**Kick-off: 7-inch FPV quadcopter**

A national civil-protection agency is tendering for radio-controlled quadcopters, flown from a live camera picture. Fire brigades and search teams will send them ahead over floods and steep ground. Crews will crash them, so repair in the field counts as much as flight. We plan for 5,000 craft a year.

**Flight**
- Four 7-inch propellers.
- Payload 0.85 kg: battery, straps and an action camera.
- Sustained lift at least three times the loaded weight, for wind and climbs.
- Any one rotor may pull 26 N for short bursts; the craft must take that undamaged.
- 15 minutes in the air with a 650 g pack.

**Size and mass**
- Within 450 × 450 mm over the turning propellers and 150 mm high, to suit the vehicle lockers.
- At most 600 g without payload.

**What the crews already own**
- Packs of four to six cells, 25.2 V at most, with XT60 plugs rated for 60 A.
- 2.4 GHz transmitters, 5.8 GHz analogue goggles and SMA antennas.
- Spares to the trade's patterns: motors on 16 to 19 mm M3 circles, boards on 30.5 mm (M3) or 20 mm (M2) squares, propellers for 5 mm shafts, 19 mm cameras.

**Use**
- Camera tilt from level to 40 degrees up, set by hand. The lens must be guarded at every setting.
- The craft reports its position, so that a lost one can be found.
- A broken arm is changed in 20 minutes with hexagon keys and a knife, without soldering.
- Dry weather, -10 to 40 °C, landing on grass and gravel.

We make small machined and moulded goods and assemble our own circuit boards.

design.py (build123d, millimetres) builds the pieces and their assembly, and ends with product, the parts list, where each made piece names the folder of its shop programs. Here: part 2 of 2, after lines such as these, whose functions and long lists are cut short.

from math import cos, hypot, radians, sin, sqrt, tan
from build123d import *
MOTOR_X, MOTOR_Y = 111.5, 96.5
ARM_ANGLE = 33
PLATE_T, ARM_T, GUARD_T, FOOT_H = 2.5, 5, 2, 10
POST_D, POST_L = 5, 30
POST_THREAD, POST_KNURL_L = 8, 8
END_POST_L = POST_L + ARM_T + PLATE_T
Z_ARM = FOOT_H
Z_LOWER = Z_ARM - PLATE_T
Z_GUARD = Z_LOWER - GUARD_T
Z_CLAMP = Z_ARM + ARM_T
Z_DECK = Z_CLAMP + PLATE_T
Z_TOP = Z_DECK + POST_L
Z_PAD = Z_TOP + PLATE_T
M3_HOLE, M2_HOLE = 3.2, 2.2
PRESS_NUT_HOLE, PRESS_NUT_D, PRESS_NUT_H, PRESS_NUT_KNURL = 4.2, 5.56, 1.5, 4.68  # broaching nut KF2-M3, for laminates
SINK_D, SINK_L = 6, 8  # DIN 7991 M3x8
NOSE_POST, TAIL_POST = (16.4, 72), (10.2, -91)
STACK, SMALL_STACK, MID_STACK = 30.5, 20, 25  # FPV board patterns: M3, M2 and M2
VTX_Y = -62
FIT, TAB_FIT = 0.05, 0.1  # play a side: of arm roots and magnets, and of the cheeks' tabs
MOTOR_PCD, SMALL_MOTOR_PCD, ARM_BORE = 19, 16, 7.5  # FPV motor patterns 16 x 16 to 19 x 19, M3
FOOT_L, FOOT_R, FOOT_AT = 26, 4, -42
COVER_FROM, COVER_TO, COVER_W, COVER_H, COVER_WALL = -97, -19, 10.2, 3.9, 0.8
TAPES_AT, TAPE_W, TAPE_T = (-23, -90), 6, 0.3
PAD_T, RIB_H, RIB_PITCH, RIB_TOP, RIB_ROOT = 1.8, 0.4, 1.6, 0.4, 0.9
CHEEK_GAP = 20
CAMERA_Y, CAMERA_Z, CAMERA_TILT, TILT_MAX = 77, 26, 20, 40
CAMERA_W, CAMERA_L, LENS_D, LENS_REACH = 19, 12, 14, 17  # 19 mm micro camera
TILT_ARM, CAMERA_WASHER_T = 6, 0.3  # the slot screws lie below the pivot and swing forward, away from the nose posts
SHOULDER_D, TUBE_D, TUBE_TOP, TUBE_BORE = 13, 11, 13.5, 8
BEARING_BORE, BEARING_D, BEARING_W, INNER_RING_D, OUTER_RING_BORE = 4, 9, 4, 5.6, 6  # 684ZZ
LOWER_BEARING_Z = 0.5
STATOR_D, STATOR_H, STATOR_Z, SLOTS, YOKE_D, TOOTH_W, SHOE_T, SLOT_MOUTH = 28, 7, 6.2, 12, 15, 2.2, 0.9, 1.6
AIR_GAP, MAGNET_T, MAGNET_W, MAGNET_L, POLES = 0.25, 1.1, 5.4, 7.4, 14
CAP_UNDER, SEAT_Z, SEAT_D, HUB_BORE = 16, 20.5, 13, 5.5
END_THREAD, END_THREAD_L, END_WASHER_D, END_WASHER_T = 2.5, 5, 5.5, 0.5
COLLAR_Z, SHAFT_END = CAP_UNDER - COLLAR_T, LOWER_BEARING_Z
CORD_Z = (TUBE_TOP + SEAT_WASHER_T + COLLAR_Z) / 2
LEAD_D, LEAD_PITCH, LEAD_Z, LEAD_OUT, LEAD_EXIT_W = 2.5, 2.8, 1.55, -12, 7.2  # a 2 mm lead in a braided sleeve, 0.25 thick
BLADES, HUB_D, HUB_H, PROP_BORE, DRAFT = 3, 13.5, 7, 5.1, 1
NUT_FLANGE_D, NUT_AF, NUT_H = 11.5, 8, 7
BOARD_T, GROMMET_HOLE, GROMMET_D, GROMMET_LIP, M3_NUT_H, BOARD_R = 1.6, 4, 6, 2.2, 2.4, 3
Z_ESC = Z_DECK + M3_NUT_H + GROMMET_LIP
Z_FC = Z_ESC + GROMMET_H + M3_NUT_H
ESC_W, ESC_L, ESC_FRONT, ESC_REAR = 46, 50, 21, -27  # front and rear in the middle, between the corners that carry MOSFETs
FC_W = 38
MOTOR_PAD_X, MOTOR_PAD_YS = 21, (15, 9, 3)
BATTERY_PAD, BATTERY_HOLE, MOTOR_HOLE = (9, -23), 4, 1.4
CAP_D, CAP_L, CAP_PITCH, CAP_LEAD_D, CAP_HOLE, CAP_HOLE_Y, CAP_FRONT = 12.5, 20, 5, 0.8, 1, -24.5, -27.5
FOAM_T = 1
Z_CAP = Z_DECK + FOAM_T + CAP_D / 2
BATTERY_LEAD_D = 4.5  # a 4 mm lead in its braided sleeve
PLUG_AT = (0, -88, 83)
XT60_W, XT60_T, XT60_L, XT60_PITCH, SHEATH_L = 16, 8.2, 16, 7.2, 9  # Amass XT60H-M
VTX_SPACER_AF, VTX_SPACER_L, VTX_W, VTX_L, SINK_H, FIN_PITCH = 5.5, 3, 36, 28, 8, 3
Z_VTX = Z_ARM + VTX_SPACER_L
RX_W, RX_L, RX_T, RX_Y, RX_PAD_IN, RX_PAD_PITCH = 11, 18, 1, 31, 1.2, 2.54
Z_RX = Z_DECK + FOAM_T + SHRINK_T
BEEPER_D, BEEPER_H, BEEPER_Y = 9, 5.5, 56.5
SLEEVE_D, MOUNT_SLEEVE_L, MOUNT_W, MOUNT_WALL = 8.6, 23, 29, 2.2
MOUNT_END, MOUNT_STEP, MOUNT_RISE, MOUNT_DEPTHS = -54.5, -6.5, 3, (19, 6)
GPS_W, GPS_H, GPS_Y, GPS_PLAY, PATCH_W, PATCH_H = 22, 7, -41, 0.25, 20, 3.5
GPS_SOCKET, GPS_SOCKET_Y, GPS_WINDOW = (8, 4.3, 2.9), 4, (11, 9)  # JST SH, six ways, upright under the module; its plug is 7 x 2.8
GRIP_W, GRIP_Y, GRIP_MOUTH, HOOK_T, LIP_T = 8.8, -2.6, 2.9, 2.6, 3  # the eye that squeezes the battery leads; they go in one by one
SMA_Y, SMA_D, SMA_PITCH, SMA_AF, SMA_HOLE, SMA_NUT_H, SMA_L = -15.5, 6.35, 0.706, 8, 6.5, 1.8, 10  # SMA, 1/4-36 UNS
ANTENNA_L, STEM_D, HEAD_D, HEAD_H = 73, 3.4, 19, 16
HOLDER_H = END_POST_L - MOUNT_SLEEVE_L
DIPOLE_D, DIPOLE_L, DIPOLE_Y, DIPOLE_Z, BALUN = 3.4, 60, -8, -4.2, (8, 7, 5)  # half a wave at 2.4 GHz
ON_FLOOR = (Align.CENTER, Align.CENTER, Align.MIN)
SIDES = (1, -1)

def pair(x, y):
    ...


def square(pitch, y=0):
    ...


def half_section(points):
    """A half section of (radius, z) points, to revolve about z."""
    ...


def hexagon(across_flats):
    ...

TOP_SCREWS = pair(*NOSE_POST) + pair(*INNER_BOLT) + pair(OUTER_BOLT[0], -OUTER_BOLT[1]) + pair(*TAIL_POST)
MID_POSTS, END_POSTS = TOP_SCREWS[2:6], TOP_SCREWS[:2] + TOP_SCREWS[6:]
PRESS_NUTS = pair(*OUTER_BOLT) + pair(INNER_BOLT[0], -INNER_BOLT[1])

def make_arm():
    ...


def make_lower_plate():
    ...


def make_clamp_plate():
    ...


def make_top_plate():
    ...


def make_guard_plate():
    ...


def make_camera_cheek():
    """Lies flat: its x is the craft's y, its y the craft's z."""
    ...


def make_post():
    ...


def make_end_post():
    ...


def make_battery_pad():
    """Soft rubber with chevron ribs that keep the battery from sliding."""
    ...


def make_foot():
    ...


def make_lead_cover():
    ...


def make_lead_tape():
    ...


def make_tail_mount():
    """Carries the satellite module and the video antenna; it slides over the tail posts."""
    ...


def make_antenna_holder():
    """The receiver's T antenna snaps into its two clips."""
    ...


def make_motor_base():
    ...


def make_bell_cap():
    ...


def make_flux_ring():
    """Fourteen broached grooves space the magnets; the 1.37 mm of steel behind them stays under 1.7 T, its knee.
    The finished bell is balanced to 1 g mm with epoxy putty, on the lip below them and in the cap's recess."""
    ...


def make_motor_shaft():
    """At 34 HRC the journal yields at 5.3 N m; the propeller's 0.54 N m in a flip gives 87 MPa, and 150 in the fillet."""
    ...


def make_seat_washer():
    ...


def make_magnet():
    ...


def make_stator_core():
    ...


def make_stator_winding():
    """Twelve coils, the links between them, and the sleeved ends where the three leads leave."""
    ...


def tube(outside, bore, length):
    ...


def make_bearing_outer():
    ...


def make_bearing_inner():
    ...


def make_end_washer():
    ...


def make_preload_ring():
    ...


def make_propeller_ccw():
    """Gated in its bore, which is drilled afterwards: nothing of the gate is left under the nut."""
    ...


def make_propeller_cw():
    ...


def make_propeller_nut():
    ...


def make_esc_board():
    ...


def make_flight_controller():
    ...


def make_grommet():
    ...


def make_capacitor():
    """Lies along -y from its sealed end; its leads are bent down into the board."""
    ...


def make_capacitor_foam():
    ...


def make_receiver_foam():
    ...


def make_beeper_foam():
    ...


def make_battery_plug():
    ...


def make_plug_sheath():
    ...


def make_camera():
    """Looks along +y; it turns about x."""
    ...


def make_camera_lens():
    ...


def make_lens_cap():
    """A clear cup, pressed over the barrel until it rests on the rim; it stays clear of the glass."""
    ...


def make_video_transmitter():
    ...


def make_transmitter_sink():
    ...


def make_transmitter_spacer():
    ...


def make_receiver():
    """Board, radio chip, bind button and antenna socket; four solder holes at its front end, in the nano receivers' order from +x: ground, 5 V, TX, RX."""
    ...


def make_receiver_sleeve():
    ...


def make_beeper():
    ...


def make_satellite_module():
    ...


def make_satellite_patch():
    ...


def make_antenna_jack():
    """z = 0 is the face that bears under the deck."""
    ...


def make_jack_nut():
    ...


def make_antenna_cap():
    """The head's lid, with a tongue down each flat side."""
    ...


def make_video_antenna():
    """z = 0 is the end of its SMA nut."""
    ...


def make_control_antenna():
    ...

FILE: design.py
# ---- Screws and nuts; z = 0 is the face that bears on the work
def screw(d, length, head, key):
    """head: (radius, z) points of the head's side from below; key: the hexagon socket across flats."""
    top = head[-1][1]
    with BuildPart() as bolt:
        revolve(half_section([(0, -length), (0.38 * d, -length), (d / 2, 0.12 * d - length), *head, (0, top)]))
        extrude(hexagon(key).moved(Location((0, 0, top))), amount=-0.35 * d, mode=Mode.SUBTRACT)
    return bolt.part


def button_screw(d, length):
    r = 0.95 * d
    return screw(d, length, [(d / 2, 0), (r, 0), (r, 0.08 * d), (0.9 * r, 0.24 * d), (0.72 * r, 0.42 * d), (0.46 * r, 0.55 * d)], 2 if d == 3 else 1.5)


def make_arm_screw():
    return button_screw(3, 12)


def make_post_screw():
    return button_screw(3, 16)


def make_stack_screw():
    return button_screw(3, 25)


def make_nose_screw():
    return button_screw(3, 10)


def make_motor_screw():
    return screw(3, 8, [(1.5, 0), (2.75, 0), (2.75, 2.7), (2.5, 3)], 2.5)


def make_tail_screw():
    return button_screw(3, 8)


def make_end_screw():
    return button_screw(END_THREAD, 4)


def make_top_screw():
    return screw(3, SINK_L, [(1.5, 1.5 - SINK_D / 2), (SINK_D / 2, 0)], 2)


def make_camera_screw():
    return screw(2, 6, [(1, 0), (1.9, 0), (1.9, 1.8), (1.75, 2)], 1.5)


def make_camera_washer():
    return tube(5, M2_HOLE, CAMERA_WASHER_T)


def make_stack_nut():
    with BuildPart() as nut:
        extrude(hexagon(5.5), amount=M3_NUT_H)
        Hole(1.5)
    return nut.part


def make_lock_nut():
    with BuildPart() as nut:
        extrude(hexagon(5.5), amount=M3_NUT_H)
        with Locations((0, 0, M3_NUT_H)):
            Cone(2.6, 2.2, 1.6, align=ON_FLOOR)
        Hole(1.5)
    return nut.part


def make_press_nut():
    """Its straight knurl broaches the plate's hole out to PRESS_NUT_KNURL; the teeth are drawn only as far as they bite at first"""
    teeth = [((PRESS_NUT_HOLE / 2 + FIT * (0.9 if k % 2 else -0.9)) * Vector(1, 0).rotate(Axis.Z, 10 * k)) for k in range(36)]
    with BuildPart() as nut:
        with BuildSketch():
            Polygon(*teeth, align=None)
        extrude(amount=-PRESS_NUT_H)
        Cylinder(PRESS_NUT_D / 2, PRESS_NUT_H, align=ON_FLOOR)
        Hole(1.5)
    return nut.part


# ---- Places. Motors 1 to 4: rear right, front right, rear left, front left
CORNERS = [(1, -1), (1, 1), (-1, -1), (-1, 1)]
BLADE_ANGLES = (-3, 19, -54, -80)
CLOCKWISE, ANTICLOCKWISE = (0, 3), (1, 2)
MOTORS = [Location((sx * MOTOR_X, sy * MOTOR_Y, Z_CLAMP), (0, 0, sy * (90 - sx * (90 - ARM_ANGLE)))) for sx, sy in CORNERS]
ROTORS = [Location((sx * MOTOR_X, sy * MOTOR_Y, Z_CLAMP), (0, 0, a)) for (sx, sy), a in zip(CORNERS, BLADE_ANGLES)]
OVER = Location((0, 0, 0), (180, 0, 0))
ARMS = [m * (Pos(0, 0, -ARM_T) if sx == sy else OVER) for m, (sx, sy) in zip(MOTORS, CORNERS)]
CAMERA = Location((0, CAMERA_Y, CAMERA_Z), (CAMERA_TILT, 0, 0))
CAMERA_SCREWS = [CAMERA * Location((0, 0, z), (0, sx * 90, 0)) for z in (0, -TILT_ARM) for sx in SIDES]
MOUNT = Pos(0, TAIL_POST[1], Z_TOP)
HOLDER = Pos(0, TAIL_POST[1], Z_ARM + HOLDER_H)
JACK = MOUNT * Pos(0, SMA_Y, MOUNT_RISE - MOUNT_WALL)
BEARING_ZS = (LOWER_BEARING_Z, TUBE_TOP - BEARING_W)

# Sockets of the flight controller and the speed controller's harness socket: mouth (x, y), and the way that it faces. JST SH, 1 mm pitch.
# Each of the flight controller's has its own number of ways (8, 3, 5, 6, 4, 2), so that no lead fits another's place
FC_SOCKETS = {"esc": (-3.8, FC_W / 2, 90), "camera": (6, FC_W / 2, 90), "vtx": (5.7, -FC_W / 2, 270), "gps": (-4.2, -FC_W / 2, 270),
              "receiver": (-FC_W / 2, 4.5, 180), "beeper": (-FC_W / 2, -4, 180)}
ESC_SOCKET = (0, ESC_FRONT, 90)
SOCKET_AXIS, WIRE_D = BOARD_T + 1.5, 0.8
UP, DOWN, FORE, AFT, LEFT, RIGHT = [0, 0, 1], [0, 0, -1], [0, 1, 0], [0, -1, 0], [-1, 0, 0], [1, 0, 0]


def spot(place, x, y, z):
    return list((place * Pos(x, y, z)).position)


def way(place, x, y, z):
    return list(Vector(spot(place, x, y, z)) - place.position)


def cable(d, colour, *points):
    """points: (place, direction) on the frame, or (body, place, direction)."""
    return {"d": d, "finish": f"{colour} plastic", "through": [["frame", *p][-3:] for p in points]}


def ribbon(colours, *points, last_pitch=1):
    """Signal wires side by side, 1 mm apart. points: (place, direction) of their middle."""
    for k, colour in enumerate(colours):
        across, wire = Vector(), []
        for n, (place, direction) in enumerate(points, 1):
            level = Vector(direction[1], -direction[0], 0)
            if level.length:
                across = level.normalized() * (-1 if level.dot(across) < 0 else 1)
            shift = (k - (len(colours) - 1) / 2) * (last_pitch if n == len(points) else 1)
            wire.append((list(Vector(place) + across * shift), direction))
        yield cable(WIRE_D, colour, *wire)


def socket(name):
    x, y, facing = FC_SOCKETS[name]
    return [x, y, Z_FC + SOCKET_AXIS], [round(cos(radians(facing))), round(sin(radians(facing))), 0]


def motor_leads():
    """Three leads run unbroken from each stator, under the cover, to their holes in the speed controller."""
    on_pad = Z_ESC + BOARD_T + LEAD_D / 2
    for motor, (sx, sy) in zip(MOTORS, CORNERS):
        inward = way(motor, -1, 0, 0)
        for k, pad_y in enumerate(MOTOR_PAD_YS):
            t, lane = (1 - k) * sx * sy * LEAD_PITCH, ESC_W / 2 + k * LEAD_PITCH
            yield cable(LEAD_D, "black", *[(spot(motor, x, t, LEAD_Z), inward) for x in (LEAD_OUT, COVER_TO, COVER_FROM)],
                        ([sx * (lane + 0.5), sy * (37.5 - k), on_pad - 5.5], [-sx * 0.2, -sy, 0.8]), ([sx * lane, sy * (pad_y + 10 + k), on_pad + 0.6], [0, -sy, 0]),
                        ([sx * MOTOR_PAD_X, sy * pad_y, on_pad], [-sx * (0.4 + 0.4 * k), -sy, 0]))


def camera_wires():
    """Supply, ground and picture, twisted together."""
    route = [([6, 30, 33.5], [0, 1, -0.2]), ([5, 38, 31], [-0.1, 1, -0.4]), ([4.2, 46, 27.5], [-0.1, 1, -0.4]), ([3.4, 54, 24.5], [-0.1, 1, -0.3])]
    start, facing = socket("camera")
    for k, colour in enumerate(("red", "black", "yellow")):
        laid = [(list(Vector(place) + Vector(0.9, 0, 0).rotate(Axis.Y, 120 * (k + n))), direction) for n, (place, direction) in enumerate(route)]
        yield cable(WIRE_D, colour, ([start[0] + 1 - k, *start[1:]], facing), *laid, ("camera", spot(CAMERA, 1 - k, -CAMERA_L / 2, 2), way(CAMERA, 0, 1, 0)))


def battery_lead(sx, colour):
    gripped = [sx * (GRIP_W - BATTERY_LEAD_D - 0.1) / 2, TAIL_POST[1] + GRIP_Y]
    return cable(BATTERY_LEAD_D, colour, ([sx * BATTERY_PAD[0], BATTERY_PAD[1], Z_ESC + BOARD_T + BATTERY_LEAD_D / 2], AFT),
                 ([sx * BATTERY_PAD[0], -43, 30], [0, -1, 0.2]), ([sx * 3.5, -76, 30], [-sx * 0.1, -1, 0]), ([*gripped, Z_TOP - LIP_T], UP),
                 ([*gripped, Z_PAD], UP), ([sx * XT60_PITCH / 2, PLUG_AT[1], PLUG_AT[2] - SHEATH_L], UP))


def copies(name, numbers):
    return [f"{name}-{n}" for n in (range(1, numbers + 1) if isinstance(numbers, int) else numbers)]


def of_motor(name, n, each=1):
    return copies(name, range((n - 1) * each + 1, n * each + 1))


def put(names, side=UP, travel=45):
    return {"put": [names] if isinstance(names, str) else names, "from": side, "travel": travel}


def arm_steps(n, nut, post, slid_in=True):
    """An arm is screwed as soon as it is in; a post is held on its place while its screw comes from below."""
    arm = [put(f"Arm-{n}", way(MOTORS[n - 1], 1, 0, 0))] if slid_in else []
    return [*arm, put(f"Arm screw-{nut}", DOWN), put(f"Post-{post}"), put(f"Post screw-{post}", DOWN)]


def motor_steps(n):
    outer, inner = of_motor("Bearing outer", n, 2), of_motor("Bearing inner", n, 2)
    bell = [{"put": [f"Bell cap-{n}"]}, put(f"Motor shaft-{n}", DOWN), put(f"Flux ring-{n}", DOWN), put(of_motor("Magnet", n, POLES), DOWN),
            put(f"Preload ring-{n}", DOWN)]
    motor = [{"put": [f"Motor base-{n}"]}, put([outer[0], inner[0]], DOWN), put([outer[1], inner[1]]), put([f"Stator core-{n}", f"Stator winding-{n}"]),
             put(f"Seat washer-{n}"), put(f"@bell {n}"), put(f"End washer-{n}", DOWN), put(f"End screw-{n}", DOWN)]
    return [{"group": f"bell {n}", "steps": bell}, {"group": f"motor {n}", "steps": motor}, put(f"@motor {n}"), put(of_motor("Motor screw", n, 4), DOWN)]


def thread(male, d, pitch, start, end):
    return {"male": male, "d": d, "pitch": pitch, "from": start, "to": end}


def made(name, material, finish, **more):
    return {name: {"folder": name.lower().replace(" ", "_"), "material": material, "finish": finish, **more}}


def bought(name, what, finish, material=None, grams=None, **more):
    return {name: {"bought": what, "finish": finish, **({"material": material, "grams": grams} if material else {}), **more}}


def post_threads(length):
    return [thread(False, 3, 0.5, [0, 0, 0], [0, 0, POST_THREAD]), thread(False, 3, 0.5, [0, 0, length], [0, 0, length - POST_THREAD])]


if __name__ == "__main__":
    arm, cheek, post, end_post, foot = make_arm(), make_camera_cheek(), make_post(), make_end_post(), make_foot()
    base, cap, ring, shaft, magnet = make_motor_base(), make_bell_cap(), make_flux_ring(), make_motor_shaft(), make_magnet()
    core, winding, outer_ring, inner_ring = make_stator_core(), make_stator_winding(), make_bearing_outer(), make_bearing_inner()
    propeller_cw, propeller_ccw, propeller_nut = make_propeller_cw(), make_propeller_ccw(), make_propeller_nut()
    preload_ring, end_washer, end_screw, motor_screw = make_preload_ring(), make_end_washer(), make_end_screw(), make_motor_screw()
    tail_screw, top_screw = make_tail_screw(), make_top_screw()
    arm_screw, post_screw, stack_screw, nose_screw = make_arm_screw(), make_post_screw(), make_stack_screw(), make_nose_screw()
    press_nut, stack_nut, lock_nut, grommet, spacer = make_press_nut(), make_stack_nut(), make_lock_nut(), make_grommet(), make_transmitter_spacer()
    cover, lead_tape, seat_washer = make_lead_cover(), make_lead_tape(), make_seat_washer()
    camera_screw, camera_washer = make_camera_screw(), make_camera_washer()
    upright = Location(Plane.YZ)
    assembly = Compound(children=[
        Pos(0, 0, Z_LOWER) * make_lower_plate(),  # Lower plate-1
        Pos(0, 0, Z_CLAMP) * make_clamp_plate(),  # Clamp plate-1
        Pos(0, 0, Z_TOP) * make_top_plate(),  # Top plate-1
        Pos(0, 0, Z_GUARD) * make_guard_plate(),  # Guard plate-1
        Pos(0, 0, Z_PAD) * make_battery_pad(),  # Battery pad-1
        *[place * arm for place in ARMS],  # Arm
        *[Pos(x, 0, 0) * upright * cheek for x in (CHEEK_GAP / 2, -CHEEK_GAP / 2 - PLATE_T)],  # Camera cheek
        *[Pos(x, y, Z_DECK) * post for x, y in MID_POSTS],  # Post
        *[Pos(x, y, Z_ARM) * end_post for x, y in END_POSTS],  # End post
        *[Pos(x, y, Z_DECK) * press_nut for x, y in PRESS_NUTS],  # Press nut
        *[Pos(x, y, Z_LOWER) * OVER * arm_screw for x, y in PRESS_NUTS],  # Arm screw
        *[Pos(x, y, Z_LOWER) * OVER * post_screw for x, y in MID_POSTS],  # Post screw
        *[Pos(x, y, Z_GUARD) * OVER * nose_screw for x, y in pair(*NOSE_POST)],  # Nose screw
        *[Pos(x, y, Z_LOWER) * OVER * tail_screw for x, y in pair(*TAIL_POST)],  # Tail screw
        *[Pos(x, y, Z_PAD) * top_screw for x, y in TOP_SCREWS],  # Top screw
        *[m * Pos(FOOT_AT, 0, -Z_CLAMP) * foot for m in MOTORS],  # Foot
        *[m * Pos(COVER_FROM, 0, 0) * cover for m in MOTORS],  # Lead cover
        *[m * Pos(x, 0, 0) * lead_tape for m in MOTORS for x in TAPES_AT],  # Lead tape
        *[m * base for m in MOTORS],  # Motor base
        *[m * core for m in MOTORS],  # Stator core
        *[m * winding for m in MOTORS],  # Stator winding
        *[m * Pos(0, 0, z) * outer_ring for m in MOTORS for z in BEARING_ZS],  # Bearing outer
        *[m * Rot(0, 0, 45 + 90 * k) * Pos(MOTOR_PCD / 2, 0, -ARM_T) * OVER * motor_screw for m in MOTORS for k in range(4)],  # Motor screw
        *[r * Pos(0, 0, z) * inner_ring for r in ROTORS for z in BEARING_ZS],  # Bearing inner
        *[r * shaft for r in ROTORS],  # Motor shaft
        *[r * cap for r in ROTORS],  # Bell cap
        *[r * ring for r in ROTORS],  # Flux ring
        *[r * Rot(0, 0, 360 * k / POLES) * Pos(0, 0, STATOR_Z + STATOR_H / 2) * magnet for r in ROTORS for k in range(POLES)],  # Magnet
        *[r * Pos(0, 0, TUBE_TOP) * seat_washer for r in ROTORS],  # Seat washer
        *[r * Pos(0, 0, CORD_Z) * preload_ring for r in ROTORS],  # Preload ring
        *[r * Pos(0, 0, SHAFT_END - END_WASHER_T) * end_washer for r in ROTORS],  # End washer
        *[r * Pos(0, 0, SHAFT_END - END_WASHER_T) * OVER * end_screw for r in ROTORS],  # End screw
        *[ROTORS[k] * Pos(0, 0, SEAT_Z) * propeller_cw for k in CLOCKWISE],  # Propeller CW
        *[ROTORS[k] * Pos(0, 0, SEAT_Z) * propeller_ccw for k in ANTICLOCKWISE],  # Propeller CCW
        *[r * Pos(0, 0, SEAT_Z + HUB_H) * propeller_nut for r in ROTORS],  # Propeller nut
        *[Pos(x, y, Z_CLAMP) * OVER * stack_screw for x, y in square(STACK)],  # Stack screw
        *[Pos(x, y, z) * stack_nut for z in (Z_DECK, Z_FC - GROMMET_LIP - M3_NUT_H) for x, y in square(STACK)],  # Stack nut
        *[Pos(x, y, z - GROMMET_LIP) * grommet for z in (Z_ESC, Z_FC) for x, y in square(STACK)],  # Grommet
        *[Pos(x, y, Z_FC + BOARD_T + GROMMET_LIP) * lock_nut for x, y in square(STACK)],  # Lock nut
        Pos(0, 0, Z_ESC) * make_esc_board(),  # ESC board-1
        Pos(0, 0, Z_FC) * make_flight_controller(),  # Flight controller-1
        Pos(0, CAP_FRONT, Z_CAP) * make_capacitor(),  # Capacitor-1
        Pos(0, CAP_FRONT - 6.5, Z_DECK) * make_capacitor_foam(),  # Capacitor foam-1
        Pos(*PLUG_AT) * make_battery_plug(),  # Battery plug-1
        Pos(*PLUG_AT) * Pos(0, 0, -SHEATH_L) * make_plug_sheath(),  # Plug sheath-1
        CAMERA * make_camera(),  # Camera-1
        CAMERA * make_camera_lens(),  # Camera lens-1
        CAMERA * make_lens_cap(),  # Lens cap-1
        *[place * Pos(0, 0, CHEEK_GAP / 2 - CAMERA_WASHER_T) * camera_washer for place in CAMERA_SCREWS],  # Camera washer
        *[place * Pos(0, 0, CHEEK_GAP / 2 + PLATE_T) * camera_screw for place in CAMERA_SCREWS],  # Camera screw
        Pos(0, VTX_Y, Z_VTX) * make_video_transmitter(),  # Video transmitter-1
        Pos(0, VTX_Y, Z_VTX + BOARD_T) * make_transmitter_sink(),  # Transmitter sink-1
        *[Pos(x, y, Z_ARM) * spacer for x, y in square(STACK, VTX_Y)],  # Transmitter spacer
        *[Pos(x, y, Z_LOWER) * OVER * arm_screw for x, y in square(STACK, VTX_Y)],  # Transmitter screw
        *[Pos(x, y, Z_VTX + BOARD_T) * lock_nut for x, y in square(STACK, VTX_Y)],  # Transmitter nut
        Pos(0, RX_Y, Z_DECK) * make_receiver_foam(),  # Receiver foam-1
        Pos(0, RX_Y, Z_RX) * make_receiver(),  # Receiver-1
        Pos(0, RX_Y, Z_RX) * Rot(0, 0, 90) * make_receiver_sleeve(),  # Receiver sleeve-1
        Pos(0, BEEPER_Y, Z_ARM) * make_beeper_foam(),  # Beeper foam-1
        Pos(0, BEEPER_Y, Z_ARM + FOAM_T) * make_beeper(),  # Beeper-1
        HOLDER * make_antenna_holder(),  # Antenna holder-1
        HOLDER * Pos(0, DIPOLE_Y, DIPOLE_Z) * make_control_antenna(),  # Control antenna-1
        MOUNT * make_tail_mount(),  # Tail mount-1
        MOUNT * Pos(0, GPS_Y, MOUNT_RISE - GPS_H) * make_satellite_module(),  # Satellite module-1
        MOUNT * Pos(0, GPS_Y, MOUNT_RISE - PATCH_H) * make_satellite_patch(),  # Satellite patch-1
        JACK * make_antenna_jack(),  # Antenna jack-1
        JACK * Pos(0, 0, MOUNT_WALL) * make_jack_nut(),  # Jack nut-1
        JACK * Pos(0, 0, SMA_L - 5) * make_video_antenna(),  # Video antenna-1
        JACK * Pos(0, 0, SMA_L - 5 + ANTENNA_L - HEAD_H) * make_antenna_cap(),  # Antenna cap-1
    ])

    CARBON, CARBON_LOOK = "carbon fibre reinforced plastic laminate", "#262c33 plastic"
    BLACK, BLACK_METAL, SCREW = "black plastic", "black anodised", "blackened steel"
    NUMBERS = range(1, 5)
    PROPELLERS = ["Propeller CW-1", "Propeller CCW-1", "Propeller CCW-2", "Propeller CW-2"]
    STATOR, CAMERA_UNIT = "wound stator 2807, 12 slots, 1300 rpm/V, 25.2 V 50 A", "FPV camera 19 mm with brass M2 inserts, 1200 TVL, 5 V 0.6 W"
    VTX, GPS = "video transmitter 5.8 GHz 1.6 W with heat sink, 9 V 0.7 A", "satellite receiver M10 with compass and patch antenna, 5 V 0.25 W"
    XT60, ANTENNA = "battery plug XT60H-M, 60 A, 120 A peak", "antenna 5.8 GHz RHCP, SMA plug"
    product = {
        "name": "7-inch FPV quadcopter",
        "yearly": 5000,
        "pieces": {
            **made("Lower plate", CARBON, CARBON_LOOK), **made("Clamp plate", CARBON, CARBON_LOOK), **made("Top plate", CARBON, CARBON_LOOK),
            **made("Guard plate", CARBON, CARBON_LOOK), **made("Arm", CARBON, CARBON_LOOK), **made("Camera cheek", CARBON, CARBON_LOOK),
            **made("Post", "aluminium 6061-T6", BLACK_METAL, threads=post_threads(POST_L)),
            **made("End post", "aluminium 6061-T6", BLACK_METAL, threads=post_threads(END_POST_L)),
            **made("Battery pad", "rubber EPDM", "black rubber"),
            **made("Foot", "foam", "#2b2b2d foam"),
            **made("Lead cover", "PVC", BLACK),
            **made("Tail mount", "TPU", "#9cc4c4 plastic"),  # printed in small lots; moulded, with draft, at this number
            **made("Antenna holder", "TPU", BLACK),
            **made("Motor base", "aluminium 7075-T6", BLACK_METAL),
            **made("Bell cap", "aluminium 7075-T6", BLACK_METAL),
            **made("Flux ring", "mild steel S235", "black paint"),
            **made("Motor shaft", "stainless steel 420", "stainless steel"), **made("Seat washer", "brass C360", "brass"),
            **made("Propeller CW", "PA6-GF30", "#1c1d22 plastic"), **made("Propeller CCW", "PA6-GF30", "#1c1d22 plastic"),
            **made("ESC board", "FR4", BLACK), **made("Flight controller", "FR4", BLACK),
            **bought("Stator core", STATOR, "dark grey paint", "electrical steel M270-35A", 13),
            **bought("Stator winding", STATOR, "copper", "copper", 9),
            **bought("Magnet", "arc magnet N52H 5.4 x 7.4 x 1.1", "nickel", "neodymium", 0.33),
            **bought("Bearing outer", "BEARING 684", "steel"), **bought("Bearing inner", "BEARING 684", "steel"),
            **bought("Preload ring", "ORING 4x1.5", "black rubber"), **bought("End washer", "shim washer 2.6 x 5.5 x 0.5", "brass", "brass", 0.1),
            **bought("End screw", "ISO7380 M2.5x4", SCREW),
            **bought("Propeller nut", "flanged nylon-insert lock nut M5", "zinc steel", "steel", 1.8, threads=[thread(False, 5, 0.8, [0, 0, 0], [0, 0, NUT_H])]),
            **bought("Press nut", "knurled broaching nut KF2-M3", SCREW, "steel", 0.3, threads=[thread(False, 3, 0.5, [0, 0, -PRESS_NUT_H], [0, 0, PRESS_NUT_H])]),
            **bought("Arm screw", "ISO7380 M3x12", SCREW), **bought("Post screw", "ISO7380 M3x16", SCREW), **bought("Nose screw", "ISO7380 M3x10", SCREW),
            **bought("Tail screw", "ISO7380 M3x8", SCREW), **bought("Motor screw", "ISO4762 M3x8", SCREW), **bought("Stack screw", "ISO7380 M3x25", SCREW),
            **bought("Transmitter screw", "ISO7380 M3x12", SCREW), **bought("Camera screw", "ISO4762 M2x6", SCREW),
            **bought("Top screw", "countersunk socket screw DIN 7991 M3x8", SCREW, "steel", 0.5, threads=[thread(True, 3, 0.5, [0, 0, -1.5], [0, 0, -SINK_L])]),
            **bought("Stack nut", "ISO4032 M3", SCREW), **bought("Transmitter nut", "ISO10511 M3", SCREW), **bought("Lock nut", "ISO10511 M3", SCREW),
            **bought("Camera washer", "NYLON M2", BLACK),
            **bought("Transmitter spacer", "tapped nylon hexagon spacer M3 x 3", BLACK, "PA6", 0.06, threads=[thread(False, 3, 0.5, [0, 0, 0], [0, 0, VTX_SPACER_L])]),
            **bought("Grommet", "damping grommet M3 x 6.6 for 4 mm board holes", "#c8b060 plastic", "silicone", 0.11),
            **bought("Lead tape", "adhesive cloth tape 6 mm", "black fabric", "fabric", 0.06),
            **bought("Battery plug", XT60, "#f2b04a plastic", "PA6", 3.4), **bought("Plug sheath", XT60, "dark grey plastic", "PA6", 0.7),
            **bought("Capacitor", "electrolytic capacitor 1000 uF 35 V, low ESR, 12.5 x 20", BLACK, "aluminium", 3.8),
            **bought("Capacitor foam", "double-sided foam tape 2 mm", "black foam", "foam", 0.03),
            **bought("Receiver foam", "double-sided foam tape 1 mm, 10 x 18", "black foam", "foam", 0.03),
            **bought("Beeper foam", "double-sided foam tape 1 mm, 9 x 9", "black foam", "foam", 0.02),
            **bought("Camera", CAMERA_UNIT, BLACK, "ABS", 8,
                     threads=[thread(False, 2, 0.4, [sx * (CHEEK_GAP / 2 - CAMERA_WASHER_T), 0, z], [sx * 5, 0, z]) for z in (0, -TILT_ARM) for sx in SIDES]),
            **bought("Camera lens", CAMERA_UNIT, "#3a3444 glass", "glass", 0.2),
            **bought("Lens cap", "clear push-on lens protector for 14 mm barrels", "clear", "PC", 0.4),
            **bought("Video transmitter", VTX, BLACK, "FR4", 7), **bought("Transmitter sink", VTX, "#c8284a paint", "aluminium", 13),
            **bought("Receiver", "control receiver 2.4 GHz, 11 x 18, 5 V 0.3 W", BLACK, "FR4", 0.6),
            **bought("Receiver sleeve", "heat-shrink sleeve 12 mm, 20 long", "clear", "PVC", 0.15),
            **bought("Control antenna", "T dipole antenna 2.4 GHz with U.FL lead", BLACK, "TPE", 2.5),
            **bought("Beeper", "beeper 5 V 0.15 W, 9 x 5.5", BLACK, "ABS", 0.8),
            **bought("Satellite module", GPS, "#b8604c plastic", "FR4", 2.5), **bought("Satellite patch", GPS, "#d8d0cc plastic", "ceramic", 5.5),
            **bought("Antenna jack", "SMA jack with two-hole flange 16 x 5.7 and pigtail", "gold", "brass", 3, threads=[thread(True, SMA_D, SMA_PITCH, [0, 0, 0], [0, 0, SMA_L])]),
            **bought("Jack nut", "SMA nut 1/4-36", "gold", "brass", 0.4, threads=[thread(False, SMA_D, SMA_PITCH, [0, 0, 0], [0, 0, SMA_NUT_H])]),
            **bought("Video antenna", ANTENNA, BLACK, "PC", 6.5, threads=[thread(False, SMA_D, SMA_PITCH, [0, 0, 0], [0, 0, 5])]),
            **bought("Antenna cap", ANTENNA, "#f2c25a plastic", "PC", 1.5),
        },
        "bodies": {
            "frame": ["Lower plate-1"],
            **{f"rotor {n}": [*[f"{name}-{n}" for name in ("Motor shaft", "Bell cap", "Flux ring", "Seat washer", "Preload ring", "End washer", "End screw", "Propeller nut")],
                              PROPELLERS[n - 1], *of_motor("Magnet", n, POLES), *of_motor("Bearing inner", n, 2)] for n in NUMBERS},
            "camera": ["Camera-1", "Camera lens-1", "Lens cap-1", *copies("Camera screw", 4), *copies("Camera washer", 4)],
        },
        "joins": [
            *[[nut, "Clamp plate-1", "press"] for nut in copies("Press nut", 4)],
            # Pad, feet, covers, tapes and foam are self-adhesive
            ["Battery pad-1", "Top plate-1", "glue"],
            *[[f"{name}-{n}", f"Arm-{n}", "glue"] for n in NUMBERS for name in ("Foot", "Lead cover")],
            *[[tape, f"{name}-{n}", "glue"] for n in NUMBERS for tape in of_motor("Lead tape", n, 2) for name in ("Arm", "Lead cover")],
            *[[f"Stator core-{n}", f"Motor base-{n}", "glue"] for n in NUMBERS],
            # The outer rings are pressed in with retaining compound for 150 C
            *[[bearing, f"Motor base-{n}", how] for n in NUMBERS for bearing in of_motor("Bearing outer", n, 2) for how in ("press", "glue")],
            *[[f"{name}-{n}", f"Bell cap-{n}", "press"] for n in NUMBERS for name in ("Motor shaft", "Flux ring")],
            *[[f"Flux ring-{n}", f"Bell cap-{n}", "glue"] for n in NUMBERS],
            # Medium thread lock, which a key undoes
            *[[f"{screw}-{n}", f"{nut}-{n}", "glue"] for n in NUMBERS
              for screw, nut in (("End screw", "Motor shaft"), ("Arm screw", "Press nut"), ("Post screw", "Post"), ("Stack screw", "Stack nut"))],
            *[[screw, f"Motor base-{n}", "glue"] for n in NUMBERS for screw in of_motor("Motor screw", n, 4)],
            *[[screw, post, "glue"] for screw, post in zip(copies("Nose screw", 2) + copies("Tail screw", 2), copies("End post", 4))],
            *[[screw, post, "glue"] for screw, post in zip(copies("Top screw", 8), copies("End post", 2) + copies("Post", 4) + copies("End post", (3, 4)))],
            *[[pole, f"Flux ring-{n}", "glue"] for n in NUMBERS for pole in of_motor("Magnet", n, POLES)],
            ["Capacitor-1", "ESC board-1", "solder"], ["Capacitor foam-1", "Clamp plate-1", "glue"], ["Capacitor-1", "Capacitor foam-1", "glue"],
            ["Receiver foam-1", "Clamp plate-1", "glue"], ["Receiver sleeve-1", "Receiver foam-1", "glue"], ["Receiver-1", "Receiver sleeve-1", "press"],
            ["Beeper foam-1", "Lower plate-1", "glue"], ["Beeper-1", "Beeper foam-1", "glue"],
            ["Control antenna-1", "Antenna holder-1", "snap"], ["Satellite module-1", "Tail mount-1", "glue"],
            ["Lens cap-1", "Camera-1", "press"],
        ],
        "joints": [
            *[{"name": f"rotor {n}", "type": "hinge", "on": "frame", "moves": f"rotor {n}", "at": spot(MOTORS[n - 1], 0, 0, STATOR_Z), "axis": UP} for n in NUMBERS],
            {"name": "camera tilt", "type": "hinge", "on": "frame", "moves": "camera", "at": [0, CAMERA_Y, CAMERA_Z], "axis": RIGHT,
             "range": [-CAMERA_TILT, TILT_MAX - CAMERA_TILT], "holds_by": ["Camera washer-1", "Camera cheek-1"]},
        ],
        "stops": [{"joint": "camera tilt", "at": at, "between": ["Camera screw-3", "Camera cheek-1"]} for at in (-CAMERA_TILT, TILT_MAX - CAMERA_TILT)],
        # 1300 rpm/V is 7.35 mN m an ampere. Each drive by itself: rated 35 A, 21,000 rpm, 20 N of thrust; peak 50 A, 24,000 rpm, 26 N. That is the reserve
        #   with which one or two rotors roll or right the craft. All four at once share the pack: 13 N each at its lasting 60 A, 20 N each at 120 A.
        #   With full payload it weighs 13.7 N, and hovers at 8,700 rpm on 9.4 A.
        # A lock nut, drawn to 1.2 N m, holds each propeller by friction against 1.4 N m.
        "drives": [{"joint": f"rotor {n}", "by": [f"Stator core-{n}", f"Flux ring-{n}"], "rated": 0.26, "peak": 0.37, "speed": 144000} for n in NUMBERS],
        "tools": [{"on": "Top plate-1", "at": [0, -10, Z_PAD + PAD_T], "payload_kg": 0.85}],  # battery, its straps and an action camera
        "balances": True,

        # Battery rail: four- to six-cell pack at the XT60, 25.2 V at most, by two 12 AWG leads to the speed controller. There is no fuse: the flight
        #   controller reads the shunts and holds the pack to the plug's 60 A lasting and 120 A for ten seconds. A 26 V suppressor diode, the capacitor
        #   and a ceramic capacitor at each half bridge keep spikes off the 40 V MOSFETs.
        #   Motors 1 to 4: one bridge each, of six 100 A MOSFETs of 1.2 milliohm; hot, it loses 4 W at the rated 35 A and 8 W at the peak 50 A.
        #   Three 18 AWG silicone leads in braided sleeves, soldered into the board with no plug. No brakes or encoders: back voltage gives the angle.
        #   A thermistor among the MOSFETs lets the flight controller throttle all four motors together, never below hover.
        #   The eight-way harness takes this rail (1 A), the four throttle signals and the measured current and temperature to the flight controller.
        # 10 V 0.1 A rail, on the speed controller: the four gate drivers.
        # 9 V 1 A rail, from the flight controller: video transmitter, 0.7 A, by a five-way lead.
        # 5 V 1 A rail, from the flight controller: camera 0.12 A, receiver 0.06 A, satellite module 0.05 A and beeper 0.03 A, each by its own lead.
        #   Its converter and the USB socket each feed it through a diode, so that USB alone leaves the battery rail dead.
        # 3.3 V rails, one on each board: processors, gyro, barometer, log memory and video overlay.
        # Stop: the radio's arming switch, or loss of its signal, ends the throttle signals; pulling the XT60 cuts everything.
        "cables": [
            battery_lead(1, "red"), battery_lead(-1, "black"), *motor_leads(),
            *ribbon(["white"] * 6 + ["black", "red"], socket("esc"), ([-2, ESC_FRONT + 5, (Z_FC + Z_ESC) / 2 + SOCKET_AXIS], DOWN),
                    ([*ESC_SOCKET[:2], Z_ESC + SOCKET_AXIS], AFT)),
            *camera_wires(),
            cable(1.4, "yellow", socket("vtx"), ([13, -34, 34], [0.3, -1, -0.1]), ([13.4, -47, 26], [-0.1, -0.6, -1]), ([11.2, -50.6, Z_VTX + BOARD_T], DOWN)),
            cable(1.6, "black", socket("gps"), ([-3, -44, 33], [0.1, -1, -0.1]), ([-1, -63, 26.5], AFT), ([-3.6, -91, 28], [0, -1, 0.1]),
                  ([-3, -114, 30], [0.1, -1, 0.1]), (spot(MOUNT, 0, GPS_Y + GPS_SOCKET_Y, MOUNT_RISE - GPS_H - GPS_SOCKET[2]), UP)),
            *ribbon(["white", "yellow", "red", "black"], socket("receiver"), ([-24.5, 11, 35], FORE), ([-19, 23, 35], [1, 1, 0]), ([-6, 29, 34], [1, 0.6, -0.1]),
                    ([-1, 41, 30], [0.1, 1, -0.3]), ([0, 47.5, 24.5], DOWN), ([0, RX_Y + RX_L / 2 - RX_PAD_IN, Z_RX + RX_T + WIRE_D / 2], AFT),
                    last_pitch=RX_PAD_PITCH),
            *ribbon(["black", "red"], socket("beeper"), ([-25, 3, 31], [0, 1, -0.3]), ([-22, 21, 28], [0.6, 1, -0.1]), ([-8, 30.5, 25.5], [1, 0.8, -0.1]),
                    ([-6.2, 39, 24], [0, 1, -0.2]), ([-5.5, 46, 18], [0.4, 1, -1]), ([0, BEEPER_Y - BEEPER_D / 2, Z_ARM + 4], FORE), last_pitch=2),
            cable(1.1, "dark grey", ([3.7, RX_Y - 8.5, Z_RX + 1.9], AFT), ([5, 10, Z_DECK + 1.5], AFT), ([5.3, -36, Z_DECK + 1.4], AFT),
                  ([7, -43.2, 15.6], [0.4, -0.6, -1]), ([11, -51, 11.2], [0.1, -1, 0]), ([11, -74, 11.2], [-0.1, -1, 0]), ([4, -84, 15], [-0.5, -1, 0.5]),
                  (spot(HOLDER, 0, DIPOLE_Y + BALUN[1] / 2, DIPOLE_Z), AFT)),
            cable(1.8, "#b08060", ([0, VTX_Y - VTX_L / 2 + 0.5, Z_VTX + 4], AFT), ([1, -88, 25], [0, -1, 1]), ([0, -99, 32], [0, -1, 0.5]),
                  (spot(JACK, 0, 0, -6), UP)),
        ],
        "order": [
            {"put": ["Lower plate-1"]}, put("Arm-1"),
            {"group": "clamp", "steps": [{"put": ["Clamp plate-1"]}, put(copies("Press nut", 4)),
                                         *[step for n in NUMBERS for step in (put(f"Stack screw-{n}", DOWN), put(f"Stack nut-{n}"))]]},
            put("@clamp"), *arm_steps(1, 3, 3, slid_in=False), *arm_steps(4, 2, 2), *arm_steps(2, 1, 1), *arm_steps(3, 4, 4),
            put("End post-1"), put("Guard plate-1", DOWN), put("Nose screw-1", DOWN), put("End post-2"), put("Nose screw-2", DOWN),
            *[step for n in (1, 2) for step in (put(f"End post-{n + 2}"), put(f"Tail screw-{n}", DOWN))],
            *[step for n in NUMBERS for step in (put(f"Transmitter spacer-{n}"), put(f"Transmitter screw-{n}", DOWN))],
            put(["Video transmitter-1", "Transmitter sink-1"]), put(copies("Transmitter nut", 4)),
            *[step for n in NUMBERS for step in motor_steps(n)],
            put(copies("Lead cover", 4)), {"put": copies("Lead tape", 8), "in_place": "wound"}, put(copies("Foot", 4), DOWN),
            {"group": "receiver", "steps": [{"put": ["Receiver-1"]}, put("Receiver sleeve-1", AFT)]},
            put(["Receiver foam-1", "Beeper foam-1", "Capacitor foam-1"]), put("@receiver"), put("Beeper-1"),
            {"group": "speed controller", "steps": [{"put": ["ESC board-1"]}, put(copies("Grommet", 4)), put("Capacitor-1")]},
            put("@speed controller"), put(copies("Stack nut", range(5, 9))),
            {"group": "flight controller", "steps": [{"put": ["Flight controller-1"]}, put(copies("Grommet", range(5, 9)))]},
            put("@flight controller"), put(copies("Lock nut", 4)),
            {"group": "camera cage", "steps": [{"put": ["Camera-1", "Camera lens-1"]}, put("Lens cap-1", way(CAMERA, 0, 1, 0)),
                                               put(copies("Camera washer", (1, 3)), RIGHT), put("Camera cheek-1", RIGHT),
                                               put(copies("Camera screw", (1, 3)), RIGHT), put(copies("Camera washer", (2, 4)), LEFT),
                                               put("Camera cheek-2", LEFT), put(copies("Camera screw", (2, 4)), LEFT)]},
            put("@camera cage"), put("Antenna holder-1"), put("Control antenna-1"),
            {"group": "tail", "steps": [{"put": ["Tail mount-1"]}, put("Antenna jack-1", DOWN), put("Jack nut-1"), put(["Satellite module-1", "Satellite patch-1"])]},
            put("@tail"), put("Top plate-1"), put(copies("Top screw", 8)), put("Battery pad-1"),
            # The plug is on its leads from the start: they are pressed past the tail mount's hooks, and it is stood up last
            put(["Battery plug-1", "Plug sheath-1"]), put(["Video antenna-1", "Antenna cap-1"]),
            put(PROPELLERS), put(copies("Propeller nut", 4)),
        ],
        "show": [
            {"move": {"camera tilt": -CAMERA_TILT}, "seconds": 0.6}, {"move": {"camera tilt": 15}, "seconds": 0.9},
            {"move": {f"rotor {n}": -360 if n - 1 in CLOCKWISE else 360 for n in NUMBERS}, "seconds": 1.5},
            {"move": {f"rotor {n}": -2880 if n - 1 in CLOCKWISE else 2880 for n in NUMBERS}, "seconds": 3, "steady": True},
        ],
        "spec": {"grams": 550, "volts": 25.2, "loads": [{"on": f"Motor base-{n}", "newtons": 26, "way": UP} for n in NUMBERS]},
    }
